To: design. From: engineering. Subject: kick-off, coaxial cinelifter

Film crews who fly by live video want to put a full cinema camera through gaps and close to cars. Our dealers ask for a coaxial eight-rotor FPV camera drone in the 9 inch propeller, six-cell class. Plan on 200 a year.

**It must carry and accept**
- A cinema camera with lens and its own battery: 1.8 kg in all, body about 101 wide, 95 tall and 96 mm long, 1/4-20 thread underneath.
- The dealers' 22.2 V, 5 Ah flight pack, 150 x 49 x 57 mm, with 7 mm bullet plugs rated at 150 A.
- Standard flight boards on a 30.5 mm square, a 20 mm pilot camera and SMA antennas.

**Targets**
- Take-off mass at most 6 kg.
- Outline with propellers turning within 650 x 650 mm, and standing height within 350 mm, camera fitted.
- 55 N from each coaxial pair at full throttle. Sustained thrust of twice the weight.
- Four minutes of hover with a fifth of the charge left.
- Rotor positions rise no more than 1 mm under 55 N, for steady control.
- At hover, under a fifth of the rotors' once-a-turn shake reaches the camera.
- The camera sets level and at several fixed angles up to at least 20 degrees nose-up.
- It stands on a 10 degree slope without toppling.
- A broken arm comes off without disturbing the camera mount.
- Dry-weather flying only.

**Money and shop**
Factory cost should stay under €1,400 without camera and flight pack. We are a small sheet-routing and machining workshop. We can't lay up or cure composites, and two people do all the assembly, so avoid special jigs where you can.

**Design reasoning**

**What the brief asks of the structure**

The governing load is 55 N upward at one arm tip. At the 6 kg limit, hover needs 58.9 / 8 = 7.4 N a rotor, and twice the weight needs 14.7 N. X is forward, Y left, Z up from the ground.

**1. Rotors around a wide lens**

The motors stand 218 mm from the centre, on arms 51 degrees off the forward axis. That spaces them 274 mm lengthwise and 339 mm across. The 228.6 mm discs leave 46 mm between front and rear, and the swept outline is about 503 x 567 mm. Arms of the same length at 45 degrees would bring the discs to 40 mm from the centreline, right at the edge of a level lens, whose front is 40 mm in radius. At 51 degrees they stop at 55 mm.

**2. Camera on top, pack underneath**

A camera slung below would need tall legs, which would stand in its view. So it rides above the arms and the flight pack hangs below them. The pack's moment about the arm plane offsets about a third of the camera's (0.82 kg x 81 mm against 1.8 kg x 115 mm at 20 degrees of tilt). At 25 degrees of tilt the lens tops out at 317 mm.

**3. A flat-sheet frame, and what it costs in stiffness**

We can't cure composites, so every plate and arm is a flat outline routed from bought sheet. Each arm is 10 mm thick and 14 wide, clamped between two 4 mm plates by M3 bolts at radii 56 and 102 mm. Its forked root stops on a 5 mm pin, which sets its place without a jig.

The cost aim points to phenolic laminate.
- Strength: 55 x 116 = 6,380 N mm at the outer bolt, over (14 - 3.2) x 10² / 6 = 180 mm³, gives 35 MPa in the arm. The sheet breaks near 100 MPa. The clamp plates' ears are not yet worked out.
- Stiffness: 55 x 107³ / (3 x 7,000 x 1,167) = 2.8 mm of rise, before the clamp plates give. That misses the 1 mm target.
- With about 0.3 kg at the tip, such an arm rings near 41 Hz, almost on the camera mount's own frequency.

So the arms and both clamp plates are of bought carbon-epoxy sheet, though it costs far more. At 60 GPa the arm itself bends by 0.3 mm. This sheet conducts, so printed guards line the middle plate's four wire openings and stand 0.5 mm proud of both faces. Outer edges that wires cross are sanded round and sealed with epoxy.

Even so, this frame serves for fitting and bench work only. It must not be flown. The arms must be thicker: at 10 mm they ring near 41 x √(60/7) = 120 Hz, almost at the rotors' 125 Hz in a hover, and the plates' give lowers that further. Still to be worked out are the arms' thickness and ringing, the plates' give, their ears' strength and the price.

**4. Motors that we finish ourselves**

At full throttle a rotor pulls about 30 N at 16,000 rpm. Ideal power is 30^1.5 / √(2 x 1.225 x 0.041) = 518 W. At 60% efficiency that is about 860 W, or 0.51 N m. At 14.7 N the same sum gives 0.25 N m. The 3115 motor gives 0.55 N m at 60 A and 0.3 N m steady, so it drives the propeller directly, with no gearing. But 0.51 of 0.55 N m is a thin margin on a guessed efficiency, and a pair makes 55 N only if the upper rotor's wake costs the lower one no more than 5 N. Both must be measured on a thrust stand; if they fall short, motor or propeller must change.

Wound stators and magnets are bought. We turn the aluminium base and bell cap, the steel ring and the shaft. Two 5 x 11 x 5 bearings have their centres 18 mm apart. The air gap is 0.27 mm. The windings lie open for cooling, which dry-weather use allows.

Each motor screws to its own 4 mm plate, and two such plates sandwich the arm's four-lobed tip.

**5. Keeping the shake out of the lens**

The camera's tilt mount stands on a 2.5 mm deck that floats on six pairs of silicone bushes. Together they give about 120 N/mm, and with 1.95 kg on them the deck bounces at 39 Hz. Hover is near 7,500 rpm, or 125 Hz, so 1 / ((125/39)² - 1) = 11% of the up-and-down shake gets through. Bolting the camera straight to the top plate would pass it all. Through-screws with large washers hold the deck captive.

**6. Tilt by holes**

A servo would add mass, cost and play. Instead the camera plate hinges on two rear blocks, and two 5 mm links with rows of holes hold its front. They lock at 10, 15, 20 and 25 degrees. For level, the link pins come out and M3 x 30 screws pass through deck block, link and camera block together. A change takes a driver and a spanner.

**7. A narrow bay for the electronics**

Eight 36 mm posts hold the floor plate under the middle plate. Two four-channel speed controllers and the flight controller hang there as one stack, each board held only by rubber grommets. The sides are open, so an iron reaches the phase tabs. The stack screws end 5 mm above the floor plate.

**8. Wires and current**

Six phase wires run along one side of each arm in a 9.4 mm tall sleeve, which enters the 10 mm gap between the clamp plates. The 8 AWG main leads are tied to the floor plate, so unplugging doesn't pull on the solder pads. Eight motors at 60 A would far exceed the plugs' 150 A, so the flight controller limits the total to 150 A steady and 250 A for 5 s. That burst exceeds the plugs' rating: their maker must confirm it, or it has to come down. The pack has no main fuse; the plugs are its only isolator.

**9. Standing on the pack**

One flat H-shaped plate is strapped under the pack, 198 mm across its legs. Separate legs would need fixings of their own. The strap passes beneath the plate, so the aircraft rocks about 4 degrees nose-down before the legs take over.

**Making**

- Arms, top plate and middle plate: routed from bought carbon-epoxy sheet, no moulds.
- Other plates, deck and links: routed phenolic laminate, no moulds.
- Posts, spacers and damper sleeves: turned 7075 aluminium. Tilt blocks: milled from the same.
- Bell caps: turned, then milled; each finished bell is balanced in two planes.
- Propellers: moulded PA6-GF30, one tool for each hand, reamed and balanced.
- Bushes: moulded silicone. Pilot camera holders and wire guards: printed PA12.
- Bought: stators, magnets, bearings, speed controllers, receiver, video unit, straps and fasteners.

**Assembly and service**

1. Build the motors and bolt them to the arm tips.
2. Glue the wire guards into the middle plate. Build the body upside down on the post screws, with the posts half a turn loose.
3. Slide each arm on to its pin and bolt it, then tighten the posts.
4. Fit the boards one at a time, wiring each while it is outermost, and close the floor.
5. Set the deck on its bushes, then fit cradle and camera.
6. Strap on pack and landing plate. The propellers go on last.

Root bolts go in from below and the outer arm bolts lie clear of the deck, so an arm slides out with the mount in place. Its root cable tie must be cut and its six phase wires unsoldered.

**Check against the brief**

The model below doesn't have the thicker arms yet. It can't be released until they are worked out and drawn.

- Payload 1.8 kg and the camera thread: provided for; flight to be tested.
- Mass: camera 1.8, pack 0.8 and aircraft 2.6 make an estimated 5.2 kg, 0.8 kg under the limit. The hover time below leaves only half of that for thicker arms and what the estimate misses; to be weighed.
- Outline 503 x 567 mm, of 650 x 650: met. Height 317 mm at the steepest setting, of 350: met.
- 55 N a pair: missed with all four at full throttle, which takes 8 x 860 / 22.2 = 310 A before motor losses. The current limit allows it for one pair at a time, or for two during 5 s, not for all four together; to be tested. Question for engineering: is that enough, or may the dealers' pack get heavier plugs and leads? Sustained thrust: just missed, at an estimated 1.95 times the weight at 5.2 kg, under the 150 A limit. Raising that limit hangs on the same question.
- Hover: 5 Ah x 0.8 / 54 A = 4.4 minutes at 5.2 kg; to be tested. Above about 5.6 kg it drops under four, so the thicker arms and all else may add only 0.4 kg.
- Rise under 55 N: missed as yet. The arm alone takes 0.3 of the 1 mm, and what the clamp plates add has to be worked out. No flight until that is done and the arms are thicker.
- Shake: 11% by calculation, up and down only. Unbalance also shakes sideways, where the bushes' stiffness is not worked out; to be tested, and only on a stiff frame.
- Tilt: met, level and four settings up to 25 degrees, where 20 were asked.
- Slope: the front leg edge lies 60.5 mm ahead of centre. With the camera level, the centre of mass is about 8 mm ahead and 140 mm up, so it topples at 21 degrees of pitch. Rocking on the strap uses up 4 of them, which leaves a slope of about 17 degrees; to be tested.
- Arm change: met, with soldering.
- Dry weather: met; windings and boards lie open, so it must stay out of the rain.
- Jigs: the frame needs none. The motors need a loading mandrel for the magnets, and an anvil and a nest for pressing the bearings.
- Pack, boards, pilot camera and antennas: met, each has its standard seat (150 x 49 x 57 mm, 30.5 mm square, 20 mm wide, 6.5 mm holes). But carbon-epoxy screens radio, and the rear receiver antenna clips on right under the middle plate. Loss of signal stops the motors, so control range is to be tested on the ground before any flight.
- Cost: not costed. Flat sheet, in-house motors and the drilled tilt links serve it; the carbon-epoxy and the propeller tools work against it. Before release, parts, tools and labour must be added up for 200 a year against the €1,400, and the hours too: two people would have 1,600 motors a year to build.

design.py (build123d, millimetres) builds the pieces and their assembly, and ends with product, the parts list, where each made piece names the folder of its shop programs. Its other words: bodies: what moves as one, the first standing still; joins: how the copies of a body hold; joints: a tree, each at 0 in the pose drawn; after: joints that move first; holds_by: the pair that keeps a setting, or hand, or load; flexible: thin and springy; stops: copies that meet at the end of a range; springs: their two ends; cables: drawn only; order: each copy with the way it comes from, and how far; show: about six seconds of the product at work; comes_out: pulls right out; yearly: how many are made in a year; spec: the ratings, loads, sizes and flows of such a product; drives: what moves each axis; tools: tool points with their payload; balances: it walks, flies, swims or balances; tolerances: datums, sizes and fits that matter, by piece. Part 1 of 3:

FILE: design.py
"""X8 coaxial cinelifter: 9 inch propellers, six cells, gel-damped tilting mount for a cinema camera. X is forward, Y left, Z up."""
import math

from build123d import *


# ---- Standard sizes
M3, M3_PITCH, M3_CLEAR, M3_CORE, SHIM_T = 3, 0.5, 3.2, 2.5, 0.5
SIDES = (1, -1)
CORNERS = [(1, 1), (1, -1), (-1, 1), (-1, -1)]  # front left, front right, rear left, rear right
UP = (Align.CENTER, Align.CENTER, Align.MIN)
DOWN = (Align.CENTER, Align.CENTER, Align.MAX)

# ---- Levels, from the ground up
PLATE_T, ARM_T, PAD_T, STRAP_T, STRAP_W = 4, 10, 4, 2, 25
PACK_L, PACK_W, PACK_H, PACK_X, WRAP_T = 150, 49, 57, -13, 0.5
POST_D, POST_L, POST_THREAD = 6, 36, 10
LANDING_Z = STRAP_T  # one layer of webbing passes under the plate, so the legs take over after 4 degrees of rocking
PACK_Z = LANDING_Z + PLATE_T + PAD_T
FLOOR_Z = PACK_Z + PACK_H + PAD_T
BAY_Z = FLOOR_Z + PLATE_T
MIDDLE_Z = BAY_Z + POST_L
ARM_Z = MIDDLE_Z + PLATE_T
AXIS_Z = ARM_Z + ARM_T / 2
TOP_Z = ARM_Z + ARM_T
ROOF_Z = TOP_Z + PLATE_T

# ---- Arms and body
ARM_ANGLE, MOTOR_R, ARM_W, ARM_ROOT_R = 51, 218, 14, 47
ROOT_BOLT_R, ARM_BOLT_R = 56, 102
ROOT_PIN_D, ROOT_PIN_L, ROOT_PIN_PLAY = 5, 12, 0.05  # ISO 2338 pin on which an arm's forked root stops
PRESS_NUT_HOLE, PRESS_NUT_H = 4.2, 1.5  # M3 press nut with a knurled shank
PHASE_WAY, PHASE_WAYS, SUPPLY_WAY, SUPPLY_WAYS, WAY_CORNER = (34, 22), [(0, 32), (0, -32)], (12, 28), [(29, 0), (-29, 0)], 4  # the middle plate's wire openings
GUARD_T, GUARD_LIP = 0.8, 0.5  # their guards' wall, and how far it stands proud of each face
EAR_R, EAR_W = 111, 16
TIP_BOLT_R, TIP_END_R, TIP_WAIST_R = 24, 4.5, 16
TIP_ANGLES = (45, 135, 225, 315)
HEAD_ROOM_D, SHAFT_ROOM_D = 6.5, 8  # room for the motor screws' heads and the shaft's end
BODY_END, BODY_HALF, FLOOR_HALF, MIDDLE_HALF = 101, 28, 27, 52
POST_X, POST_Y = (96, 36, -36, -96), 23
POSTS = [(x, side * POST_Y) for x in POST_X for side in SIDES]
STRAP_X, SLOT_Y, SLOT_W = (18, -57), 21.5, 3.4
LANDING_HALF, LEG_X, LEG_W, LEG_REACH = 24, 70, 7, 99
GRIP_L, GRIP_W = 126, 38

# ---- Motor: 3115 outrunner, 12 slots, 14 poles; heights from its mounting face
MOTOR_PCD, BASE_D, BASE_T, SCALLOP_D, SCALLOP_R = 19, 25, 5, 12, 14.5  # four M3 on a 19 mm circle
SHOULDER_D, STATOR_BORE, TUBE_BORE, TUBE_TOP = 15, 13.5, 9.5, 26.5
BEARING_D, BEARING_W, SHAFT_D, BEARING_Z, BEARING_GRIP = 11, 5, 5, (3.5, 21.5), 0.01  # 685 ZZ
END_PLAY = 0.1  # the end screw seats on the shaft and leaves the bearings free
SHAFT_END = BEARING_Z[0] - END_PLAY
STATOR_D, STATOR_H, STATOR_Z, TEETH, TOOTH_W, YOKE_D = 31, 15, 10.5, 12, 2.6, 18
BELL_D, RING_Z, RING_TOP = 37, 8, 27.5
RING_T = 1.5  # the ring carries half a pole's flux at under 1.7 T
RING_BORE = BELL_D - 2 * RING_T
POLES, MAGNET_T, MAGNET_ARC, GLUE_PLAY = 14, 1.2, 19, 0.06  # they leave an air gap of 0.27
MAGNET_TOP = STATOR_Z + STATOR_H
COMB_H, POCKET_PLAY, RING_GRIP = 2.5, 0.15, 0.08  # the cap's teeth between the magnets, degrees of play at each flank, the ring's press fit
PUTTY_T, PUTTY_H, PUTTY_ARC = 0.7, 2, 45  # balancing compound; its place and length differ from bell to bell
LEAD_R, LEAD_Z, LEAD_SLOPE, LEAD_L, LEAD_WALL = 11, 6.3, 25, 9, 0.5  # the sleeve that takes the three leads down and out under the bell
CAP_BORE, CAP_FLOOR, RIM_TOP, HUB_FOOT, CAP_TOP, SEAT_D = 32, 29, 31.5, 32.2, 33, 14
SPOKES, SPOKE_W, VENT_R, VENT_CORNER, NOTCH_W, NOTCH_Z, NOTCH_ANGLE = 6, 3, (8, 15.5), 1.7, 3, 29.5, 13
COLLAR_D, PRESS_D, PRESS_OVER, PRESS_TOP, SHAFT_TOP, SHAFT_THREAD, END_THREAD = 6.8, 5.5, 0.035, 32.7, 50.5, 10, 8
SERRATIONS, SERRATION_DEPTH = 16, 0.3  # they grip the propeller's hub
EDGE = 0.3  # lead-in chamfer

# ---- Propeller: 9 x 5 inch, three blades
PROP_D, BLADES, HUB_D, HUB_H, HUB_BORE, HUB_CROWN, ROOT_FILLET, CAMBER = 228.6, 3, 14, 9, 5.05, 0.2, 1.5, 0.035
BLADE_ROWS = [  # radius, leading and trailing edge across, their heights, thickness, the trailing edge's thickness
    (-2, 4.8, -4.8, 0.8, -0.8, 4.6, 2.4), (5, 4.9, -4.9, 1.3, -1.3, 4.5, 2), (12, 5.8, -6.2, 2.6, -2.8, 4.1, 1.2), (19, 8, -9.5, 4.7, -4.4, 3.5, 0.6),
    (27, 11, -12, 7.2, -6, 3, 0.5), (35, 12, -13, 7.7, -6.3, 2.7, 0.5), (46, 11.5, -12.5, 6.1, -4.5, 2.4, 0.5), (58, 10.3, -11.2, 4.8, -2.7, 2.1, 0.4), (72, 8.7, -9.5, 3.8, -1.3, 1.8, 0.4),
    (86, 7, -7.8, 3.2, -0.3, 1.5, 0.4), (100, 5.3, -5.8, 2.6, 0.4, 1.2, 0.4), (114, 3.4, -3.8, 2.1, 0.8, 1, 0.4), (132, 2, -2, 1.7, 1.1, 0.8, 0.4)]
BLADE_ANGLES = (18, 18, -20, -16, 18, 18, -43, -18)

# ---- Damped deck and tilting cradle
GEL_D, GEL_LOW, GEL_HIGH, GEL_NECK, SLEEVE_D, WASHER_D, WASHER_T = 14, 8, 5.5, 9, 6, 16, 2
DECK_T, CRADLE_T, LINK_T, CAMERA_PAD_T = 2.5, 3, 5, 2
DAMPERS = [(x, side * y) for x, y in ((83, 18), (-11, 50), (-61, 18)) for side in SIDES]
GEL_GIVE, GEL_PLAY, GEL_GRIP = 1.5, 0.2, 0.4
LOW_SQUEEZE, HIGH_SQUEEZE = 1.5, 1  # each presses with 12 N; none comes free below 6 g, twice what the rotors can pull
DECK_Z = ROOF_Z + GEL_LOW
DAMPER_H = GEL_LOW + DECK_T + GEL_HIGH
BLOCK_L, BLOCK_W, BLOCK_H, BLOCK_PITCH, BLOCK_THREAD = 12, 9.5, 12, 6, 6.5
BLOCK_EDGE, PIVOT_BORE, BLOCK_HOLE, FORK_PLAY = 0.5, 3.3, 3.1, 0.1  # lead-in, bore, close holes for the foot screws, play at each side of the cradle
PIVOT_X, PIVOT_SPAN, PIVOT_Z = -31, 84, DECK_Z + DECK_T + BLOCK_H
HINGE_Y, LINK_Y = 48, 36  # the faces on to which the screws draw the cradle's blocks
TILT, TILT_MOST = 20, 65.4  # as it stands, and laid back on the bench until the camera's battery rests on the top plate
LINK_HOLES = {25: 88, 20: 100, 15: 122, 10: 135}  # camera tilt: where its hole lies about the link's pivot
CAMERA_SCREW_X, CAMERA_SCREW_HOLE, CAMERA_PAD = 52, 6.6, (84, 50)
CAMERA_SCREW_L = CRADLE_T + CAMERA_PAD_T + 4.5  # ISO 1222: a tripod screw stands out 4.5

# ---- Cinema camera, in the cradle's frame
CAMERA_X, CAMERA_W, CAMERA_H, CAMERA_BEVEL = (-4, 92), 101, 95, 7
CAMERA_Z = BLOCK_H + CRADLE_T + CAMERA_PAD_T
LENS_Z, LENS_X, LENS_L = CAMERA_Z + 45, 96, 78.5
BATTERY_SHOE_Y, LATCH_Y, RECORD_X, RECORD_Z = 19, 45, 35, CAMERA_Z + 15
KEY_SEAT = 4
CAMERA_AERIAL, CAMERA_AERIAL_D, SEAM = (33.5, -CAMERA_W / 2 - 2.5, LENS_Z + 5), 6.4, 0.6
FOCUS_TICKS, IRIS_TICKS = (0, 9, 19, 29, 39, 49, 59, 69, 79, 89), range(-24, 25, 8)  # degrees from the index
CAMERA_STRAPS = ((14.5, -5), (70.5, 4))  # place at lens height, lean

# ---- Electronics
STACK_PITCH, STACK_HOLE, BOARD_T = 30.5, 4, 1.6  # 30.5 mm flight stack pattern
GROMMET_D, GROMMET_H, GROMMET_FOOT = 6, 8, 2
STACK = [(x * STACK_PITCH / 2, y * STACK_PITCH / 2) for x, y in CORNERS]
STACK_Z = [MIDDLE_Z - PRESS_NUT_H - (k + 1) * GROMMET_H + GROMMET_FOOT for k in range(3)]  # upper controller, lower controller, flight controller
ESC_HALF, PHASE_X, PHASE_TAB, POWER_X, POWER_Y = 22, (2.2, 6.4, 10.6), 2.5, -27, 7.5
FC_SIZE, REGULATOR_SIZE, ABSORBER_SIZE, RECEIVER_SIZE, TAPE_T = (48, 42), (36, 24), (28, 32), (22, 18), 1.5
REGULATOR_X, ABSORBER_X, RECEIVER_X = 53, -50.5, -80
TAPE_SIZE, ABSORBER_PAD, OUTLET_Y, SOCKET_PITCH = (22, 22), (10.5, 11.5), 4, 2  # the absorber's wire pads and its Pico-Lock 2.0 socket
TAPED_Z = ARM_Z + TAPE_T
CAN_D, CAN_L, CAN_X, CAN_TIE_X = 18, 36, -97, -67
VIDEO_SIZE, VIDEO_X, VIDEO_PAD_T, VIDEO_STRAP_W = (44, 38, 15), 64, 3, 20
VIDEO_Z = BAY_Z + VIDEO_PAD_T
PILOT_X, PILOT_Z, PILOT_W, PILOT_TILT = 88, MIDDLE_Z - 4, 20, 25
HOLDER_D, HOLDER_BORE, HOLDER_H, CHEEK_T = 9, 6.2, 17, 3
SMA_X, SMA_Y, SMA_HOLE = 65, 57.5, 6.5  # SMA bulkhead
AERIAL_TIP = (-19, 23, 103)  # from the plug's top, on the left side
WIRE_D, LOOM_W, LOOM_H, LOOM_WALL, LOOM_R, CUFF_L = 2.5, 6.8, 9.4, 0.6, (66, 166), 15
LOOM_SIDE = (ARM_W + LOOM_W) / 2
TIE_W, TIE_T, TIE_R = 2.5, 1, (96, 154)
MAIN_D, BRANCH_D, MAIN_TIE_X = 6, 5, -91  # 8 AWG leads, 10 AWG branches; their tie lies behind the pack
SPLICE_X, SPLICE_Z, SPLICE_L, SPLICE_SLOPE = -70, BAY_Z + 8, 16, 19
PLUG_D, PLUG_L, PLUG_NECK, SHROUD_BORE = 13, 36, 20, 11.2  # 7 mm bullet plugs


# ---- Helpers
def polar(radius, angle, aside=0.0):
    """A point at a radius along a direction, and so far to the left of it."""
    c, s = math.cos(math.radians(angle)), math.sin(math.radians(angle))
    return radius * c - aside * s, radius * s + aside * c


def outline(corners):
    """A face from corners (x, y, radius)."""
    turns = []
    for before, (x, y, radius), after in zip(corners[-1:] + corners[:-1], corners, corners[1:] + corners[:1]):
        here = Vector(x, y)
        a, b = (Vector(*before[:2]) - here).normalized(), (Vector(*after[:2]) - here).normalized()
        half = math.acos(a.dot(b)) / 2
        turns.append((here + a * radius / math.tan(half), here + (a + b).normalized() * radius * (1 / math.sin(half) - 1), here + b * radius / math.tan(half)))
    edges = []
    for (start, middle, end), following in zip(turns, turns[1:] + turns[:1]):
        if (end - start).length > 1e-6:
            edges.append(Edge.make_three_point_arc(start, middle, end))
        if (following[0] - end).length > 1e-6:
            edges.append(Edge.make_line(end, following[0]))
    face = Face(Wire(edges))
    return face if face.normal_at().Z > 0 else -face


def both_sides(left):
    """The left side's corners, nose to tail, and their mirror image."""
    return left + [(x, -y, r) for x, y, r in reversed(left)]


def both_ends(front):
    return front + [(-x, y, r) for x, y, r in reversed(front)]


def paired(points):
    return [(x, side * y) for x, y in points for side in SIDES]


def section(points):
    """Half of a turned piece, from (radius, height) points."""
    return Plane.XZ * outline([(r, z, 0) for r, z in points])


def band(corners, thickness):
    """The section of a strap that is drawn round these corners."""
    inside = outline(corners)
    return Face(inside.outer_wire().offset_2d(thickness), [inside.outer_wire()])


def ear():
    return [(*polar(EAR_R, ARM_ANGLE, -EAR_W / 2), 5), (*polar(EAR_R, ARM_ANGLE, EAR_W / 2), 5)]


def rearward(corners):
    return [(-x, y, r) for x, y, r in reversed(corners)]


def on_arms(radius):
    x, y = polar(radius, ARM_ANGLE)
    return [(sx * x, sy * y) for sx, sy in CORNERS]


ARM_BOLTS = on_arms(ARM_BOLT_R)
ROOT_BOLTS = on_arms(ROOT_BOLT_R)  # they go in from below, so that an arm comes off with the deck in place
ROOT_PINS = on_arms(ARM_ROOT_R)
TIP_BOLTS = [polar(TIP_BOLT_R, a) for a in TIP_ANGLES]
MOTOR_SCREWS = [polar(MOTOR_PCD / 2, a) for a in TIP_ANGLES]
DECK_BLOCKS = paired([(PIVOT_X, HINGE_Y + BLOCK_W / 2), (PIVOT_X + PIVOT_SPAN, LINK_Y + LINK_T + BLOCK_W / 2)])
CRADLE_BLOCKS = paired([(0, HINGE_Y - FORK_PLAY - BLOCK_W / 2), (PIVOT_SPAN, LINK_Y - FORK_PLAY - BLOCK_W / 2)])


def block_screws(blocks):
    return [(x + way * BLOCK_PITCH / 2, y) for x, y in blocks for way in SIDES]


def lobe(angle):
    """One of the four points of an arm's tip."""
    return [(*polar(TIP_BOLT_R + TIP_END_R, angle, side * (TIP_END_R - 1.2)), TIP_END_R - 0.5) for side in (-1, 1)]


def waist(angle):
    return [(*polar(TIP_WAIST_R - 1.5, angle), 18)]


def make_arm():
    root, seat = ARM_ROOT_R - MOTOR_R, ROOT_PIN_D / 2 + ROOT_PIN_PLAY
    vee = seat * math.sqrt(2)
    neck = [(-TIP_WAIST_R, ARM_W / 2 + 2, 3), (-50, ARM_W / 2, 60)]
    left = lobe(45) + waist(90) + lobe(135) + neck + [(root, ARM_W / 2, 1.5), (root, vee, 1.5)]
    with BuildPart() as arm:
        with BuildSketch():
            add(outline(waist(0) + left + [(root + vee, 0, seat)] + [(x, -y, r) for x, y, r in reversed(left)]))
            with Locations(*TIP_BOLTS, *[(r - MOTOR_R, 0) for r in (ROOT_BOLT_R, ARM_BOLT_R)]):
                Circle(M3_CLEAR / 2, mode=Mode.SUBTRACT)
            with Locations(*MOTOR_SCREWS):
                Circle(HEAD_ROOM_D / 2, mode=Mode.SUBTRACT)
            Circle(SHAFT_ROOM_D / 2, mode=Mode.SUBTRACT)
        extrude(amount=ARM_T)
    return arm.part


def make_motor_plate():
    with BuildPart() as plate:
        with BuildSketch():
            add(outline([corner for a in TIP_ANGLES for corner in lobe(a) + waist(a + 45)]))
            with Locations(*TIP_BOLTS, *MOTOR_SCREWS):
                Circle(M3_CLEAR / 2, mode=Mode.SUBTRACT)
            Circle(SHAFT_ROOM_D / 2, mode=Mode.SUBTRACT)
        extrude(amount=PLATE_T)
    return plate.part


def make_top_plate():
    nose = [(BODY_END, BODY_HALF, 5), (68, BODY_HALF, 14), (73, 62, 6), (*polar(92, ARM_ANGLE, -EAR_W / 2), 4)]
    flank = [(*polar(76, ARM_ANGLE, EAR_W / 2), 15), (20, 50, 25), (-10, 61, 25), (*polar(72, 180 - ARM_ANGLE, -EAR_W / 2), 8)]
    tail = [(*polar(70, 180 - ARM_ANGLE, EAR_W / 2), 10), (-60, BODY_HALF, 12), (-BODY_END, BODY_HALF, 5)]
    with BuildPart() as plate:
        with BuildSketch():
            add(outline(both_sides(nose + ear() + flank + rearward(ear()) + tail)))
            with Locations(*ARM_BOLTS, *POSTS):
                Circle(M3_CLEAR / 2, mode=Mode.SUBTRACT)
            with Locations(*DAMPERS, *ROOT_BOLTS):
                Circle(PRESS_NUT_HOLE / 2, mode=Mode.SUBTRACT)
            with Locations(*paired([(SMA_X, SMA_Y)])):
                Circle(SMA_HOLE / 2, mode=Mode.SUBTRACT)
            with Locations((14, 0), (REGULATOR_X, 0), (-36, 0)):  # lightening and cooling
                RectangleRounded(22, 24, 5, mode=Mode.SUBTRACT)
        extrude(amount=PLATE_T)
    return plate.part


def make_middle_plate():
    notch = [(72, PILOT_W / 2 + CHEEK_T, 4), (BODY_END, PILOT_W / 2 + CHEEK_T, 3)]
    quarter = [(BODY_END, BODY_HALF, 5), (60, BODY_HALF, 12), (*polar(70, ARM_ANGLE, -EAR_W / 2), 10), *ear(), (polar(60, ARM_ANGLE, EAR_W / 2)[0], MIDDLE_HALF, 10)]
    with BuildPart() as plate:
        with BuildSketch():
            add(outline(both_sides(notch + both_ends(quarter))))
            with Locations(*ARM_BOLTS, *ROOT_BOLTS, *POSTS):
                Circle(M3_CLEAR / 2, mode=Mode.SUBTRACT)
            with Locations(*STACK):  # press nuts make studs of the stack's screws
                Circle(PRESS_NUT_HOLE / 2, mode=Mode.SUBTRACT)
            with Locations(*ROOT_PINS):
                Circle((ROOT_PIN_D + ROOT_PIN_PLAY) / 2, mode=Mode.SUBTRACT)
            with Locations(*PHASE_WAYS):  # ways for the phase wires
                RectangleRounded(*PHASE_WAY, WAY_CORNER, mode=Mode.SUBTRACT)
            with Locations(*SUPPLY_WAYS):  # ways for supply and signal wires
                RectangleRounded(*SUPPLY_WAY, WAY_CORNER, mode=Mode.SUBTRACT)
            with Locations(*paired([(CAN_TIE_X, CAN_D + TIE_T / 2)])):  # for the capacitors' tie
                Circle(M3_CLEAR / 2, mode=Mode.SUBTRACT)
        extrude(amount=PLATE_T)
    return plate.part


def wire_guard(way):
    """It lines a wire opening, since the carbon-epoxy plate conducts."""
    length, width = way[0] - GLUE_PLAY, way[1] - GLUE_PLAY
    with BuildPart() as guard:
        with BuildSketch():
            RectangleRounded(length, width, WAY_CORNER)
            RectangleRounded(length - 2 * GUARD_T, width - 2 * GUARD_T, WAY_CORNER - GUARD_T, mode=Mode.SUBTRACT)
        extrude(amount=PLATE_T + 2 * GUARD_LIP)
    return guard.part


def make_phase_guard():
    return wire_guard(PHASE_WAY)


def make_supply_guard():
    return wire_guard(SUPPLY_WAY)


def make_floor_plate():
    with BuildPart() as plate:
        with BuildSketch():
            RectangleRounded(2 * BODY_END, 2 * FLOOR_HALF, 4)
            with Locations(*POSTS):
                Circle(M3_CLEAR / 2, mode=Mode.SUBTRACT)
            with Locations(*paired([(x, SLOT_Y) for x in STRAP_X])):
                SlotCenterToCenter(STRAP_W, SLOT_W, mode=Mode.SUBTRACT)
            with Locations(*paired([(VIDEO_X, SLOT_Y)])):
                SlotCenterToCenter(VIDEO_STRAP_W, SLOT_W, mode=Mode.SUBTRACT)
            with Locations(*paired([(MAIN_TIE_X, POWER_Y + (MAIN_D + TIE_T) / 2)])):  # for the main leads' tie
                Circle(M3_CLEAR / 2, mode=Mode.SUBTRACT)
        extrude(amount=PLATE_T)
    return plate.part


def make_landing_plate():
    leg = [(LEG_X + LEG_W / 2, LEG_REACH, 3.4), (LEG_X - LEG_W / 2, LEG_REACH, 3.4), (LEG_X - LEG_W / 2 - 1, LANDING_HALF, 14)]
    with BuildPart() as plate:
        with BuildSketch():
            add(outline(both_sides(both_ends(leg))))
            with GridLocations(42, 0, 3, 1):  # lightening
                RectangleRounded(30, 20, 6, mode=Mode.SUBTRACT)
        extrude(amount=PLATE_T)
    return plate.part


def make_post():
    with BuildPart() as post:
        Cylinder(POST_D / 2, POST_L, align=UP)
        chamfer(post.edges().filter_by(GeomType.CIRCLE), EDGE)
        with Locations(Pos(0, 0, POST_L), Rot(180, 0, 0)):
            add(tapped(POST_THREAD), mode=Mode.SUBTRACT)
    return post.part


def tapped(depth, beyond=1.5):
    """A blind M3 hole from z = 0 downward, with its tap drill and the drill's point."""
    end = depth + beyond
    return Solid.revolve(section([(0, 0), (M3 / 2, 0), (M3 / 2, -depth), (M3_CORE / 2, -depth), (M3_CORE / 2, -end), (0, -end - 0.3 * M3_CORE)]), 360, Axis.Z)


def tube(outside, bore, length):
    with BuildPart() as piece:
        with BuildSketch():
            Circle(outside / 2)
            Circle(bore / 2, mode=Mode.SUBTRACT)
        extrude(amount=length)
    return piece.part


def bush(outside, length):
    with BuildPart() as piece:
        Cylinder(outside / 2, length, align=UP)
        chamfer(piece.edges().filter_by(GeomType.CIRCLE), EDGE)
        Hole(M3_CLEAR / 2)
    return piece.part


def make_spacer():
    return bush(POST_D, ARM_T)


def pad(size, thickness, hole=0.0):
    with BuildPart() as piece:
        with BuildSketch():
            RectangleRounded(*size, 3)
            if hole:
                Circle(hole / 2, mode=Mode.SUBTRACT)
        extrude(amount=thickness)
    return piece.part


def make_battery_pad():
    return pad((GRIP_L, GRIP_W), PAD_T)


def make_camera_pad():
    return pad(CAMERA_PAD, CAMERA_PAD_T, SHAFT_ROOM_D)


def make_video_pad():
    return pad((VIDEO_SIZE[0] - 4, VIDEO_SIZE[1] - 4), VIDEO_PAD_T)


def make_board_tape():
    return pad(TAPE_SIZE, TAPE_T)


def make_absorber_tape():
    return pad(ABSORBER_SIZE, TAPE_T)


def make_regulator_tape():
    return pad(REGULATOR_SIZE, TAPE_T)


# ---- Motor
def make_motor_base():
    bore, seat, tube_r, low, high = TUBE_BORE / 2, (BEARING_D - BEARING_GRIP) / 2, (STATOR_BORE - GLUE_PLAY) / 2, BEARING_Z[0] + BEARING_W, BEARING_Z[1]
    with BuildPart() as base:
        revolve(section([(seat + EDGE, 0), (BASE_D / 2, 0), (BASE_D / 2, BASE_T), (SHOULDER_D / 2, BASE_T), (SHOULDER_D / 2, STATOR_Z), (tube_r, STATOR_Z),
                         (tube_r, TUBE_TOP - EDGE), (tube_r - EDGE, TUBE_TOP), (seat + EDGE, TUBE_TOP), (seat, TUBE_TOP - EDGE), (seat, high), (bore, high),
                         (bore, low), (seat, low), (seat, EDGE)]), Axis.Z)
        with BuildSketch():
            with PolarLocations(SCALLOP_R, 4):
                Circle(SCALLOP_D / 2)
            with Locations(*MOTOR_SCREWS):
                Circle(M3 / 2)
        extrude(amount=BASE_T, mode=Mode.SUBTRACT)
    return base.part


def make_stator_core():
    with BuildPart() as core:
        with BuildSketch(Plane.XY.offset(STATOR_Z)):
            Circle(STATOR_D / 2)
            Circle(STATOR_D / 2 - 1.1, mode=Mode.SUBTRACT)
            with PolarLocations(STATOR_D / 2, TEETH, 180 / TEETH):
                Rectangle(4, 1.6, mode=Mode.SUBTRACT)
            with PolarLocations(11.7, TEETH):
                Rectangle(6.4, TOOTH_W)
            Circle(YOKE_D / 2)
            Circle(STATOR_BORE / 2, mode=Mode.SUBTRACT)
        extrude(amount=STATOR_H)
    return core.part


def make_winding():
    with BuildPart() as coil:
        for radius, width, height in ((9.2, 4.6, 18.6), (13.9, 6.9, 19.8)):
            with BuildSketch(Plane.YZ.offset(radius)):
                with Locations((0, STATOR_Z + STATOR_H / 2)):
                    RectangleRounded(width, height, 0.45 * width)
        loft()
        with Locations((11.5, 0, STATOR_Z)):
            Box(8, TOOTH_W, STATOR_H, align=UP, mode=Mode.SUBTRACT)
    with BuildPart() as winding:
        with PolarLocations(0, TEETH):
            add(coil.part)
        with BuildSketch(Plane.XY.offset(STATOR_Z - 1.4)):  # the links from coil to coil
            Circle(9.8)
            Circle(8.2, mode=Mode.SUBTRACT)
        extrude(amount=1.1)
    return winding.part


def lead_plane():
    """Where the leads enter their sleeve, in the motor's frame: Z along them, X across the three."""
    out, down = polar(1, LEAD_SLOPE)
    return Plane((-LEAD_R, 0, LEAD_Z), x_dir=(0, 1, 0), z_dir=(-out, 0, -down))


def make_lead_sleeve():
    """Heat-shrink over the three leads, on a bed of epoxy in the base's scallop. It keeps them 2.7 mm clear of the turning ring."""
    wide, high = 3 * WIRE_D + 0.5, WIRE_D + 0.2
    with BuildPart() as sleeve:
        with BuildSketch(Plane.XY.offset(BASE_T)):
            Circle(BASE_D / 2)
            with Locations((-SCALLOP_R, 0)):
                Circle((SCALLOP_D - GLUE_PLAY) / 2, mode=Mode.INTERSECT)
        extrude(amount=-3)
        with BuildSketch(lead_plane()):
            SlotOverall(wide + 2 * LEAD_WALL, high + 2 * LEAD_WALL)
        extrude(amount=LEAD_L)
        with BuildSketch(lead_plane()):
            SlotOverall(wide, high)
        extrude(amount=LEAD_L, both=True, mode=Mode.SUBTRACT)
    return sleeve.part


def make_flux_ring():
    outer, inner = BELL_D / 2, RING_BORE / 2
    with BuildPart() as ring:
        revolve(section([(inner, RING_Z), (outer - EDGE, RING_Z), (outer, RING_Z + EDGE), (outer, RING_TOP), (inner + EDGE, RING_TOP), (inner, RING_TOP - EDGE)]), Axis.Z)
    return ring.part


def make_magnet():
    back = (RING_BORE - GLUE_PLAY) / 2
    with BuildPart() as magnet:
        revolve(section([(back - MAGNET_T, STATOR_Z), (back, STATOR_Z), (back, MAGNET_TOP), (back - MAGNET_T, MAGNET_TOP)]), Axis.Z, MAGNET_ARC)
    return magnet.part


def putty(bore, z):
    """Each finished bell is spun on a balancer and corrected in two planes to G6.3 at 16,000 rpm: 0.09 g mm in each."""
    back = (bore - GLUE_PLAY) / 2
    with BuildPart() as dab:
        revolve(section([(back - PUTTY_T, z), (back, z), (back, z + PUTTY_H), (back - PUTTY_T, z + PUTTY_H)]), Axis.Z, PUTTY_ARC)
    return dab.part


def make_ring_putty():
    return putty(RING_BORE, STATOR_Z - PUTTY_H)


def make_cap_putty():
    return putty(CAP_BORE, CAP_FLOOR - PUTTY_H)


def vent():
    """One opening between two spokes of the bell."""
    with BuildSketch() as opening:
        Circle(VENT_R[1])
        Circle(VENT_R[0], mode=Mode.SUBTRACT)
        apex = SPOKE_W / 2 / math.sin(math.pi / SPOKES)
        Polygon((apex, 0), *[(apex + x, y) for x, y in (polar(BELL_D, side * 180 / SPOKES) for side in (-1, 1))], align=None, mode=Mode.INTERSECT)
        fillet(opening.vertices(), VENT_CORNER)
    return opening.sketch


def make_bell_cap():
    rim, spigot, skirt, bore = BELL_D / 2, (RING_BORE + RING_GRIP) / 2, MAGNET_TOP - COMB_H, PRESS_D / 2
    opening = vent()
    with BuildPart() as cap:
        revolve(section([(bore + EDGE, CAP_FLOOR), (CAP_BORE / 2, CAP_FLOOR), (CAP_BORE / 2, skirt), (spigot - EDGE, skirt), (spigot, skirt + EDGE), (spigot, RING_TOP), (rim, RING_TOP),
                         (rim, RIM_TOP - EDGE), (rim - EDGE, RIM_TOP), (VENT_R[1], RIM_TOP), (SEAT_D / 2, HUB_FOOT), (SEAT_D / 2, CAP_TOP), (bore, CAP_TOP), (bore, CAP_FLOOR + EDGE)]), Axis.Z)
        with BuildSketch(Plane.XY.offset(skirt)):  # a pocket for each magnet's end
            with PolarLocations(0, POLES):
                Polygon((0, 0), polar(BELL_D, -POCKET_PLAY), polar(BELL_D, MAGNET_ARC + POCKET_PLAY), align=None)
        extrude(amount=COMB_H, mode=Mode.SUBTRACT)
        with BuildSketch(Plane.XY.offset(CAP_FLOOR)):
            with PolarLocations(0, SPOKES):
                add(opening)
        extrude(amount=CAP_TOP - CAP_FLOOR, mode=Mode.SUBTRACT)
        with BuildSketch(Plane.XY.offset(NOTCH_Z)):
            for side in SIDES:
                with PolarLocations(17, SPOKES, side * NOTCH_ANGLE):
                    SlotCenterToCenter(8, NOTCH_W)
        extrude(amount=CAP_TOP - NOTCH_Z, mode=Mode.SUBTRACT)
        for k in range(SERRATIONS // 2):
            with BuildSketch(Plane.YZ.rotated((0, 0, 360 * k / SERRATIONS))):
                with Locations((0, CAP_TOP - SERRATION_DEPTH)):
                    Polygon((0, 0), (0.4, 0.4), (-0.4, 0.4), align=None)
            extrude(amount=SEAT_D / 2 + 1, both=True, mode=Mode.SUBTRACT)
    return cap.part


def make_shaft():
    r, seat, end = SHAFT_D / 2, (PRESS_D + PRESS_OVER) / 2, SHAFT_END
    with BuildPart() as shaft:
        revolve(section([(0, end), (r - EDGE, end), (r, end + EDGE), (r, TUBE_TOP), (COLLAR_D / 2, TUBE_TOP), (COLLAR_D / 2, CAP_FLOOR), (seat, CAP_FLOOR),
                         (seat, PRESS_TOP - 0.5), (r, PRESS_TOP), (r, SHAFT_TOP - 0.6), (r - 0.6, SHAFT_TOP), (0, SHAFT_TOP)]), Axis.Z)
        with Locations(Location((0, 0, end), (180, 0, 0))):
            add(tapped(END_THREAD), mode=Mode.SUBTRACT)
    return shaft.part


def blade_point(row, hand, f, side=0):
    """At the share f of the chord from the nose: on the blade's back (side 1), mean line (0) or face (-1). The aerofoil has a round nose and is thickest at a third."""
    radius, lead, trail, high, low, thick, edge = row
    half = math.sqrt(abs(f)) * (1.3 * thick * (1 - f) + edge * f / 2)
    return Vector(radius, hand * (lead + f * (trail - lead)), high + f * (low - high) + CAMBER * (lead - trail) * 4 * f * (1 - f) + side * half)


def blade_section(row, hand):
    steps = [k / 5 for k in range(-5, 6)]
    skin = Edge.make_spline([blade_point(row, hand, u * u, math.copysign(1, u)) for u in steps], parameters=steps)
    return Face(Wire([skin, Edge.make_spline([skin @ 1, skin @ 0], [skin % 1, skin % 0])]))


def propeller(hand, bored=True):
    """hand 1 turns anticlockwise, seen from above. The blades are coned so that their spin offsets the thrust: 40 MPa at most at 16,000 rpm, 30 at the filleted root.
    Once reamed it is balanced on a mandrel, by sanding the heavy blade's face."""
    r, h = HUB_D / 2, HUB_H / 2
    with BuildPart() as blade:
        loft([blade_section(row, hand) for row in BLADE_ROWS])
        Cylinder(PROP_D / 2, 40, rotation=(0, 0, 180), mode=Mode.INTERSECT)
        Cylinder(r - 0.6, 40, rotation=(0, 0, 180), mode=Mode.SUBTRACT)
    with BuildPart() as prop:
        with BuildSketch(Plane.XZ.rotated((0, 0, 180 / BLADES))):
            with BuildLine():
                Polyline((r - HUB_CROWN, h), (0, h), (0, -h), (r - HUB_CROWN, -h))
                ThreePointArc((r - HUB_CROWN, -h), (r, 0), (r - HUB_CROWN, h))
            make_face()
        revolve(axis=Axis.Z)
        with PolarLocations(0, BLADES):
            add(blade.part)
        fillet(prop.edges(Select.NEW), ROOT_FILLET)
        if bored:
            Hole(HUB_BORE / 2)
    return prop.part


def make_propeller_ccw():
    return propeller(1)


def make_propeller_cw():
    return propeller(-1)


# ---- Camera mount
def make_deck():
    left = [(94, 8, 9), (94, 29, 10), (68, 28, 12), (60.5, 52, 5), (47, 52, 5), (38, 33, 9), (16, 33, 7), (14, 57, 5), (1, 57, 6), (-5, 61, 6), (-45, 61, 8), (-46, 26, 5), (-72, 30, 10), (-72, 7, 9)]
    with BuildPart() as deck:
        with BuildSketch():
            add(outline([(80, 0, 3)] + left + [(-60, 0, 3)] + [(x, -y, r) for x, y, r in reversed(left)]))
            with Locations(*DAMPERS):
                Circle(GEL_NECK / 2, mode=Mode.SUBTRACT)
            with Locations(*block_screws(DECK_BLOCKS)):
                Circle(BLOCK_HOLE / 2, mode=Mode.SUBTRACT)
            with Locations(*paired([(-33, 32), (-47, 10), (-16, 27), (-7, 37), (35, 9), (60, 10)])):
                Circle(M3_CLEAR / 2, mode=Mode.SUBTRACT)
            with Locations(*paired([(-33, 15), (16, 14), (3, 24)]), (49, 0), (-11, 0)):
                Circle(CAMERA_SCREW_HOLE / 2, mode=Mode.SUBTRACT)
            with Locations(*paired([(7, 43)])):  # strap slots
                SlotOverall(20, SLOT_W, rotation=90, mode=Mode.SUBTRACT)
            with Locations(*paired([(27, 26)])):
                SlotOverall(20, SLOT_W, mode=Mode.SUBTRACT)
        extrude(amount=DECK_T)
    return deck.part


def gel_bush(height):
    """It lies on the deck at z = 0, and is drawn at its free height. Its neck is pushed into the deck's hole, and slides on the sleeve as the gel gives.
    Gel of 20 Shore A: the six pairs give 117 N/mm, so the deck bounces at 39 Hz, far below the rotors, and sinks 0.16 mm for each g."""
    r, bore, neck = GEL_D / 2, (SLEEVE_D + GEL_PLAY) / 2, (GEL_NECK + GEL_GRIP) / 2
    with BuildPart() as gel:
        revolve(section([(bore, -DECK_T / 2), (neck, -DECK_T / 2), (neck, 0), (r, 0), (r - 1, height), (bore, height)]), Axis.Z)
    return gel.part


def make_lower_gel():
    return gel_bush(GEL_LOW + LOW_SQUEEZE)


def make_upper_gel():
    return gel_bush(GEL_HIGH + HIGH_SQUEEZE)


def make_damper_sleeve():
    return bush(SLEEVE_D, DAMPER_H)


def make_damper_washer():
    return tube(WASHER_D, M3_CLEAR, WASHER_T)


def make_tilt_block():
    with BuildPart() as block:
        with BuildSketch(Plane.XZ):
            Rectangle(BLOCK_L, BLOCK_H, align=(Align.CENTER, Align.MIN))
            with Locations((0, BLOCK_H)):
                Circle(BLOCK_L / 2)
                Circle(PIVOT_BORE / 2, mode=Mode.SUBTRACT)
        extrude(amount=BLOCK_W / 2, both=True)
        chamfer([edge for face in block.faces().filter_by(Plane.XZ) for edge in face.edges()], BLOCK_EDGE)
        with Locations(*[Location((x, y, 0), (180, 0, 0)) for x, y in block_screws([(0, 0)])]):
            add(tapped(BLOCK_THREAD), mode=Mode.SUBTRACT)
    return block.part


def link_hole(tilt):
    return polar(2 * PIVOT_SPAN * math.sin(math.radians(tilt / 2)), LINK_HOLES[tilt])


def make_tilt_link():
    with BuildPart() as link:
        with BuildSketch():
            add(outline([(6, -6, 5.5), (6, 41, 4), (-2, 41, 5), (-18, 19, 8), (-16, 8, 8), (-6, 0, 3), (-6, -6, 4)]))
            with Locations((0, 0), *[link_hole(tilt) for tilt in LINK_HOLES]):
                Circle(M3_CLEAR / 2, mode=Mode.SUBTRACT)
        extrude(amount=LINK_T)
    return link.part


def make_camera_plate():
    with BuildPart() as plate:
        with BuildSketch():
            add(outline(both_sides([(127, 19, 4), (100, LINK_Y - 0.5, 6), (50, LINK_Y - 0.5, 10), (34, HINGE_Y, 8), (-12, HINGE_Y, 4)])))
            with Locations(*block_screws(CRADLE_BLOCKS)):
                Circle(BLOCK_HOLE / 2, mode=Mode.SUBTRACT)
            with Locations((CAMERA_SCREW_X, 0), *paired([(108, 12)])):
                Circle(CAMERA_SCREW_HOLE / 2, mode=Mode.SUBTRACT)
        extrude(amount=CRADLE_T)
    return plate.part


def make_pilot_camera_holder():
    reach, back = POST_Y - PILOT_W / 2, PILOT_X - POST_X[0]
    with BuildPart() as holder:
        with BuildSketch():
            Circle(HOLDER_D / 2)
            add(outline([(back - 5, -reach, 0.5), (-1, -reach, 0.5), (-1, -1, 0), (-4, -1, 0), (-4, CHEEK_T - reach, 1), (back - 5, CHEEK_T - reach, 0.5)]))
            Circle(HOLDER_BORE / 2, mode=Mode.SUBTRACT)
        extrude(amount=HOLDER_H / 2, both=True)
        with BuildSketch(Plane.XZ):  # two holes, so that it serves either side
            with Locations(*paired([(back, PILOT_Z - MIDDLE_Z + HOLDER_H / 2)])):
                Circle(1.1)
        extrude(amount=reach, mode=Mode.SUBTRACT)
    return holder.part


def make_post_sleeve():
    return tube(HOLDER_D, HOLDER_BORE, POST_L - HOLDER_H)


# ---- Circuit boards, bare
def board(size, holes=()):
    with BuildPart() as piece:
        with BuildSketch():
            RectangleRounded(*size, 2)
            if holes:
                with Locations(*holes):
                    Circle(STACK_HOLE / 2, mode=Mode.SUBTRACT)
        extrude(amount=BOARD_T)
    return piece.part


def make_flight_controller():
    return board(FC_SIZE, STACK)


def make_regulator():
    return board(REGULATOR_SIZE)


def make_spike_absorber():
    return board(ABSORBER_SIZE)


# ---- Bought electronics
def make_speed_controller():
    with BuildPart() as esc:
        with BuildSketch():
            RectangleRounded(2 * ESC_HALF, 2 * ESC_HALF, 3)
            with Locations(*paired([(POWER_X + 2, POWER_Y)])):  # battery pads
                RectangleRounded(12, 10, 1.5)
            with Locations(*paired([(way * x, ESC_HALF) for x in PHASE_X for way in SIDES])):  # phase pads, plated round the edge: an iron reaches them from the bay's open sides
                RectangleRounded(3.2, 2 * PHASE_TAB, 0.8)
            with Locations(*STACK):
                Circle(STACK_HOLE / 2, mode=Mode.SUBTRACT)
        extrude(amount=BOARD_T)
        with Locations(*paired([(0, 11.5)])):  # transistors on both faces
            with GridLocations(3.8, 6.5, 6, 2), Locations((0, 0, BOARD_T / 2)):
                Box(3.2, 5.5, BOARD_T + 2)
        with Locations((-4, 0, BOARD_T)), GridLocations(6, 0, 4, 1):  # one processor a channel
            Box(4, 4, 1, align=UP)
        with Locations((ESC_HALF - 2.5, 0, BOARD_T)):  # JST SH socket, 8 ways
            Box(5, 10, 3, align=UP)
    return esc.part


def make_stack_grommet():
    """Its waist sits in the board's hole, from z = 0 up: the board touches only rubber."""
    bore, waist_r, r, top = M3 / 2, STACK_HOLE / 2, GROMMET_D / 2, GROMMET_H - GROMMET_FOOT
    with BuildPart() as grommet:
        revolve(section([(bore, -GROMMET_FOOT), (r - 0.5, -GROMMET_FOOT), (r, 0.5 - GROMMET_FOOT), (r, 0), (waist_r, 0), (waist_r, BOARD_T), (r, BOARD_T), (r, top), (bore, top)]), Axis.Z)
    return grommet.part


def make_capacitor():
    with BuildPart() as can:
        Cylinder(CAN_D / 2, CAN_L, align=UP)
        fillet(can.edges().filter_by(GeomType.CIRCLE), 1)
        Cylinder(CAN_D / 2 - 2, 0.3, align=UP, mode=Mode.SUBTRACT)
        with PolarLocations(0, 2, angular_range=180):  # the vent's scores
            Box(CAN_D - 6, SEAM, 0.6, align=UP, mode=Mode.SUBTRACT)
        with Locations((0, 0, CAN_L - 3)):
            Torus(CAN_D / 2 + 0.5, 1, mode=Mode.SUBTRACT)
    return can.part


def make_receiver():
    with BuildPart() as receiver:
        Box(*RECEIVER_SIZE, 4, align=UP)
        fillet(receiver.edges().filter_by(Axis.X), 1.2)
    return receiver.part


def make_radio_aerial():
    """A T antenna: it clips on a post at the origin, and its arms droop along Y."""
    with BuildPart() as aerial:
        Cylinder(4.2, 5)
        with Locations((5.5, 0, 0)):
            Box(5, 12, 5)
        Hole(POST_D / 2)
        for side in SIDES:
            arm = Plane((6, side * 5, 0), z_dir=(0.2, side, -0.3))
            with Locations(arm):
                Cylinder(0.7, 34, align=UP)
            with Locations(arm.offset(27)):
                Cylinder(1.3, 10, align=UP)
    return aerial.part


def make_video_unit():
    length, width, height = VIDEO_SIZE
    with BuildPart() as unit:
        Box(length, width, height, align=UP)
        fillet(unit.edges().filter_by(Axis.Z), 3)
        with BuildSketch(Plane.YZ.offset(length / 2)):
            with Locations((0, height / 2)), GridLocations(22, 2.4, 2, 5):
                Rectangle(6, 1)
            with Locations((0, height / 2)):  # the camera lead's socket
                Rectangle(6, 7)
        extrude(amount=-1, mode=Mode.SUBTRACT)
        with Locations(*paired([(length / 2 - 7, width / 2)])), GridLocations(2.4, 0, 3, 1):  # cooling ribs
            Box(1, 1.6, height, align=UP, mode=Mode.SUBTRACT)
        with Locations((7 - length / 2, width / 2, height / 2)):  # service socket
            Box(7, 4, 3, mode=Mode.SUBTRACT)
    return unit.part


def make_pilot_camera():
    with BuildPart() as camera:
        with BuildSketch(Plane.YZ.offset(-8)):
            RectangleRounded(PILOT_W, PILOT_W, 2.5)
        extrude(amount=15)
        with BuildSketch(Plane.YZ.offset(7)):
            with GridLocations(15, 15, 2, 2):
                Circle(1.3)
        extrude(amount=-1, mode=Mode.SUBTRACT)
        for side in SIDES:
            with Locations(Location((0, side * PILOT_W / 2, 0), (side * 90, 0, 0))):
                Cylinder(1, 4, align=UP, mode=Mode.SUBTRACT)
    return camera.part


def make_pilot_lens():
    with BuildPart() as lens:
        revolve(section([(0, 0), (5.5, 0), (5.5, 3), (7, 3), (7, 8.3), (6.3, 9), (4.5, 9), (3.5, 8), (0, 8.6)]), Axis.Z)
    return lens.part


def make_sma_socket():
    """Its flange bears on z = 0 from below."""
    with BuildPart() as socket:
        Cylinder(6.35 / 2, 11, align=UP)
        with BuildSketch():
            RegularPolygon(4, 6, major_radius=False)
        extrude(amount=-2)
        Cylinder(1.7, 11, align=DOWN)
    return socket.part


def make_sma_nut():
    with BuildPart() as nut:
        with BuildSketch():
            RegularPolygon(4, 6, major_radius=False)
            Circle(6.35 / 2, mode=Mode.SUBTRACT)
        extrude(amount=2)
    return nut.part


def make_aerial_plug():
    with BuildPart() as plug:
        Cylinder(4, 10, align=UP)
        with BuildSketch(Plane.XY.offset(2)):
            RegularPolygon(4.05, 6, major_radius=False)
        extrude(amount=6)
        Cylinder(6.35 / 2, 4.5, align=UP, mode=Mode.SUBTRACT)
    return plug.part


def aerial_path():
    """The bent stalk lies in its own XZ plane."""
    return Edge.make_spline([Vector(0, 0, 0), Vector(math.hypot(*AERIAL_TIP[:2]), 0, AERIAL_TIP[2])], [Vector(0, 0, 1), Vector(0.45, 0, 1)])


def make_aerial_stalk():
    with BuildPart() as stalk:
        with BuildSketch():
            Circle(1.5)
        sweep(path=aerial_path())
        Cone(2.6, 2.1, 12, align=UP)
    return stalk.part


def make_aerial_head():
    with BuildPart() as head:
        Cylinder(8, 13, align=UP)
        fillet(head.edges().filter_by(GeomType.CIRCLE), 1.5)
    return head.part


def loom(length):
    with BuildPart() as sleeve:
        with BuildSketch(Plane.YZ):
            RectangleRounded(LOOM_W, LOOM_H, 1.9)
            RectangleRounded(LOOM_W - 2 * LOOM_WALL, LOOM_H - 2 * LOOM_WALL, 1.9 - LOOM_WALL, mode=Mode.SUBTRACT)
        extrude(amount=length)
    return sleeve.part


def cable_tie(corners, head, align=DOWN):
    """A tie across X, drawn round these (y, z, radius) corners."""
    with BuildPart() as tie:
        extrude(Plane.YZ * band(corners, TIE_T), TIE_W / 2, both=True)
        with Locations((0, *head)):
            Box(4.5, 4.5, 3.6, align=align)
    return tie.part


def arm_tie(half_width, half_height):
    reach = ARM_W / 2 + LOOM_W
    return cable_tie([(-half_width, -half_height, 0.1), (half_width, -half_height, 0.1), (reach, -LOOM_H / 2, 1), (reach, LOOM_H / 2, 1), (half_width, half_height, 0.1), (-half_width, half_height, 0.1)], (0, -half_height - 0.2))


def make_capacitor_tie():
    return cable_tie([(-CAN_D, -CAN_D, CAN_D / 2), (CAN_D, -CAN_D, CAN_D / 2), (CAN_D, PLATE_T, 0.1), (-CAN_D, PLATE_T, 0.1)], (0, -CAN_D - 0.2))


def make_main_lead_tie():  # it takes the pull of unplugging off the controllers' pads; its head is inside the bay, away from the pack
    half, top = POWER_Y + MAIN_D / 2, PLATE_T + MAIN_D
    return cable_tie([(-half, 0, 0.1), (half, 0, 0.1), (half, top, MAIN_D / 2), (-half, top, MAIN_D / 2)], (0, top + 0.2), UP)


def make_lead_splice():
    """A main lead enters at z = 0, and its two branches leave side by side along X."""
    with BuildPart() as splice:
        for z, wide in ((0, MAIN_D + 1.5), (SPLICE_L, 2 * BRANCH_D + 1)):
            with BuildSketch(Plane.XY.offset(z)):
                SlotOverall(wide, MAIN_D + 1)
        loft()
    return splice.part


def plug_housing(male):
    """The lead enters at z = 0. The socket's nose goes into the pin's shroud."""
    r, bore, nose = PLUG_D / 2, SHROUD_BORE / 2, SHROUD_BORE / 2 - 0.1
    shroud = [(r, PLUG_L), (bore, PLUG_L), (bore, PLUG_NECK), (4, PLUG_NECK)]
    stepped = [(r, PLUG_NECK - 2), (nose, PLUG_NECK - 2), (nose, PLUG_L - 2), (nose - 0.5, PLUG_L - 1), (4, PLUG_L - 1)]
    with BuildPart() as housing:
        revolve(section([(3.1, 0), (4.5, 0), (r - 0.7, 7), (r - 0.7, 15), (r, 16), *(shroud if male else stepped), (4, 8), (3.1, 8)]), Axis.Z)
    return housing.part


def bullet(male):
    with BuildPart() as contact:
        with Locations((0, 0, 8)):
            Cylinder(4, 12 if male else 26, align=UP)
        with Locations((0, 0, PLUG_NECK)):
            Cylinder(3.5, 14, align=UP, mode=Mode.ADD if male else Mode.SUBTRACT)
    return contact.part


def make_lead_tie():
    return cable_tie([(-6, -3, 3), (6, -3, 3), (6, 3, 3), (-6, 3, 3)], (0, -3.2))


def make_balance_plug():
    """JST XH, 7 ways at 2.5 mm, in its grip."""
    with BuildPart() as plug:
        Box(20, 7, 18, align=UP)
        with Locations((0, 0, 18)), GridLocations(2.5, 0, 7, 1):
            Box(1.2, 1.2, 4, align=DOWN, mode=Mode.SUBTRACT)
    return plug.part


# ---- Flight battery and straps
def pack_side():
    end, top = PACK_L / 2 - WRAP_T, PACK_H - WRAP_T
    return [(end, WRAP_T, 2.5), (end, top, 2.5), (-end, top, 8), (-end, WRAP_T, 8)]

def make_battery():
    cell = (PACK_H - 2 * WRAP_T) / 6
    with BuildPart() as pack:
        with BuildSketch(Plane.XZ):
            add(outline(pack_side()))
        extrude(amount=PACK_W / 2, both=True)
        with BuildSketch(Plane.YZ.offset(20 - PACK_L / 2)):  # seams between the six cells
            with Locations((0, PACK_H / 2)), GridLocations(PACK_W, cell, 2, 5):
                Polygon((-0.5, 0), (0, -2.2), (0.5, 0), (0, 2.2), align=None)
        extrude(amount=PACK_L, mode=Mode.SUBTRACT)
    return pack.part


def make_battery_cover():
    with BuildPart() as cover:
        with BuildSketch(Plane.XZ):
            add(band(pack_side(), WRAP_T))
        extrude(amount=PACK_W / 2 - 1, both=True)
        with BuildSketch(Plane.YZ.offset(PACK_L / 2)):  # the rim of the shrunk wrap
            with Locations((0, PACK_H / 2)):
                RectangleRounded(38, 45, 14)
        extrude(amount=-WRAP_T / 2, mode=Mode.SUBTRACT)
    return cover.part


def across(right):
    """A strap's corners (y, z, radius) on one side, bottom to top, and their mirror image."""
    return right + [(-y, z, r) for y, z, r in reversed(right)]


def make_battery_strap():
    inner, side = SLOT_Y - SLOT_W / 2, PACK_W / 2
    with BuildPart() as strap:
        extrude(Plane.YZ * band(across([(side, LANDING_Z, 0.5), (side, FLOOR_Z - PAD_T + 0.5, 0.5), (inner, FLOOR_Z - STRAP_T - 0.4, STRAP_T + 0.2), (inner, BAY_Z, 0.1)]), STRAP_T), STRAP_W / 2, both=True)
        with BuildSketch(Plane.YZ):  # the tail, folded back on itself as far as the plate's edge
            add(outline([(side - 2, 0.5, 0), (side + 2 * STRAP_T, 0.5, 4), (side + 2 * STRAP_T, PACK_Z + 8, 1), (side + 1, PACK_Z + 8, 0), (side + 1, 1.5, 0), (side - 2, 1.5, 0)]))
        extrude(amount=STRAP_W / 2, both=True)
    return strap.part


def make_video_strap():
    inner, top = SLOT_Y - SLOT_W / 2, VIDEO_Z + VIDEO_SIZE[2]
    with BuildPart() as strap:
        extrude(Plane.YZ * band(across([(inner, FLOOR_Z, 0.1), (inner, top, 0.8)]), 1.2), VIDEO_STRAP_W / 2, both=True)
    return strap.part


def make_buckle():
    with BuildPart() as buckle:
        with BuildSketch():
            RectangleRounded(STRAP_W + 4, 9, 3)
            RectangleRounded(STRAP_W, 5, 1, mode=Mode.SUBTRACT)
        extrude(amount=2)
    return buckle.part


def camera_strap(place, lean, plate_half):
    side, top = CAMERA_W / 2, CAMERA_Z + CAMERA_H
    with BuildPart() as strap:
        extrude(Plane.YZ * band(across([(plate_half, BLOCK_H, 0.1), (side, CAMERA_Z, 0.5), (side, top - CAMERA_BEVEL, 0.5), (side - CAMERA_BEVEL, top, 0.5)]), STRAP_T), 100)
        with BuildSketch(Plane.YZ):  # the tail, folded back on itself
            add(outline([(-side - 1, LENS_Z, 0), (-side - 8, LENS_Z, 2), (-side - 7, top - 6, 12), (CAMERA_BEVEL - side - 2, top + 5, 12), (10, top + 5, 1), (10, top + 1, 0), (CAMERA_BEVEL - side - 0.5, top + 1, 0), (-side - 1, top - CAMERA_BEVEL + 0.5, 0)]))
        extrude(amount=100)
    with BuildPart() as leaning:
        add(strap.part.moved(Location((-10, 0, 0))))
        with Locations(Location((place, 0, LENS_Z), (0, lean, 0))):
            Box(STRAP_W, 200, 200, mode=Mode.INTERSECT)
    return leaning.part


# ---- Cinema camera
def battery_shoe():
    with BuildPart() as shoe:
        with BuildSketch():
            Polygon((0, -10), (3, -13), (3, 13), (0, 10), align=None)
        extrude(amount=25, both=True)
    return shoe.part


def make_camera_body():
    (back, front), side, top = CAMERA_X, CAMERA_W / 2, CAMERA_Z + CAMERA_H
    with BuildPart() as body:
        with BuildSketch(Plane.YZ.offset(back)):
            add(outline(across([(side - 3, CAMERA_Z, 1), (side, CAMERA_Z + 3, 1), (side, top - CAMERA_BEVEL, 2), (side - CAMERA_BEVEL, top, 2)])))
        extrude(amount=front - back)
        chamfer(body.faces().sort_by(Axis.X)[-1].edges(), 0.8)
        with BuildSketch(Plane.XZ):  # brow over the mount
            add(outline([(front - 2, top - 15, 0), (front + 5, top - 9, 1), (front + 5, top + 1, 1), (front - 4, top + 1, 0.5)]))
        extrude(amount=side - 9, both=True)
        with BuildSketch(Plane.XY.offset(CAMERA_Z + 14)):  # the front edges are bevelled between the corner bumpers
            with Locations(*paired([(front, side)])):
                Rectangle(8, 8, rotation=45)
        extrude(amount=CAMERA_H - 32, mode=Mode.SUBTRACT)
        with Locations(*[outward(front - 4, way * side, z) for way in SIDES for z in (CAMERA_Z + 9, top - 13)]):  # the bumpers' sunk screw heads
            Cylinder(2.2, 1, align=DOWN, mode=Mode.SUBTRACT)
            Cylinder(0.9, 2, align=DOWN, mode=Mode.SUBTRACT)
        with Locations((back - 1.5, 0, CAMERA_Z + 10)):  # connector shelf and its sockets
            Box(3, 84, 16)
        with BuildSketch(Plane.YZ.offset(back - 3)):
            with Locations((0, CAMERA_Z + 10)), GridLocations(30, 0, 3, 1):
                Circle(4.5)
                Circle(2, mode=Mode.SUBTRACT)
        extrude(amount=3, mode=Mode.SUBTRACT)
        with Locations((back, -20, LENS_Z + 11)):  # the empty battery bay
            Box(4, 36, 64, mode=Mode.SUBTRACT)
        with Locations((back + 2, -20, LENS_Z - 16)), GridLocations(0, 4, 1, 5):  # its contacts
            Box(2, 1.2, 7)
        with Locations((42, 8, top)):  # screen and its keys
            Box(32, 52, 1.6, mode=Mode.SUBTRACT)
        with Locations((42, -27, top)), GridLocations(11, 0, 3, 1):
            Box(8, 7, 1.6)
        for way in SIDES:  # fan grilles
            with BuildSketch(Plane.XZ.offset(way * side)):
                with Locations((47, LENS_Z + 6)), GridLocations(4.4, 4.6, 5, 11):
                    Rectangle(3, 3.2)
            extrude(amount=1.5, both=True, mode=Mode.SUBTRACT)
        with BuildSketch(Plane.XZ.offset(-side)):  # left side: three keys, power switch, audio socket, the card door's catch
            with Locations((47, LENS_Z + 37)), GridLocations(7, 0, 3, 1):
                RectangleRounded(5, 6, 1)
            with Locations((47, LENS_Z - 30)), GridLocations(13, 0, 2, 1):
                Circle(4)
            with Locations((30, LENS_Z + 10)):
                Rectangle(5, 9)
        extrude(amount=1, mode=Mode.SUBTRACT)
        with BuildSketch(Plane.XZ.offset(-side)):  # seams: round the left grille and the card door, and under the top cover
            for x, z, wide, high in ((47, LENS_Z + 6, 24.5, 53), (18, LENS_Z + 7, 31, 60)):
                with Locations((x, z)):
                    RectangleRounded(wide, high, 2)
                    RectangleRounded(wide - 2 * SEAM, high - 2 * SEAM, 2 - SEAM, mode=Mode.SUBTRACT)
            with Locations((40, LENS_Z + 41)):
                Rectangle(84, SEAM)
        extrude(amount=SEAM, mode=Mode.SUBTRACT)
        with Locations(CAMERA_AERIAL):  # radio antenna, folded down
            Cylinder(CAMERA_AERIAL_D / 2, 48)
            add(make_camera_antenna_collar(), mode=Mode.SUBTRACT)
        with Locations(Pos(front, 0, LENS_Z) * Rot(0, 90, 0)):  # the throat, with the seat of the mount
            add(Solid.revolve(section([(0, 0), (30, 0), (30, -2), (32, -2), (32, -4), (25, -4), (25, -18), (0, -18)]), 360, Axis.Z), mode=Mode.SUBTRACT)
        with Locations((back, BATTERY_SHOE_Y, LENS_Z + 11)):  # the slot for the battery's shoe
            add(battery_shoe(), mode=Mode.SUBTRACT)
        with Locations(*[(back, way * LATCH_Y, LENS_Z) for way in SIDES]):  # seats of the keys
            add(make_battery_latch(), mode=Mode.SUBTRACT)
        with Locations(outward(RECORD_X, -side, RECORD_Z)):
            add(make_record_button(), mode=Mode.SUBTRACT)
        with Locations((CAMERA_SCREW_X, 0, CAMERA_Z)):  # 1/4-20 tripod thread
            Cylinder(6.35 / 2, 8, align=UP, mode=Mode.SUBTRACT)
    return body.part


def make_camera_antenna_collar():
    return tube(CAMERA_AERIAL_D + 0.6, CAMERA_AERIAL_D - 1, 8)


def make_battery_latch():
    with BuildPart() as latch:
        with Locations((KEY_SEAT, 0, 0)):
            Box(5 + KEY_SEAT, 8, 20, align=(Align.MAX, Align.CENTER, Align.CENTER))
        chamfer(latch.edges().filter_by(Axis.Z).group_by(Axis.X)[0], 1.5)
        with Locations((KEY_SEAT - 1, 0, 0)):  # the rim that keeps it in its seat
            Box(2, 8, 23)
    return latch.part


def make_record_button():
    with BuildPart() as button:
        revolve(section([(0, -KEY_SEAT), (5.5, -KEY_SEAT), (5.5, 2 - KEY_SEAT), (4.5, 2 - KEY_SEAT), (4.5, 2), (0, 2)]), Axis.Z)
        fillet(button.edges().filter_by(GeomType.CIRCLE).sort_by(Axis.Z)[-1], 1)
    return button.part


def make_lens_mount():
    proud = LENS_X - CAMERA_X[1]
    with BuildPart() as mount:  # RF bayonet, 54 mm throat
        revolve(section([(28.5, -4), (32, -4), (32, -2), (30, -2), (30, 0), (34, 0), (34, proud), (27, proud), (27, proud - 3), (28.5, proud - 3)]), Axis.Z)
    return mount.part
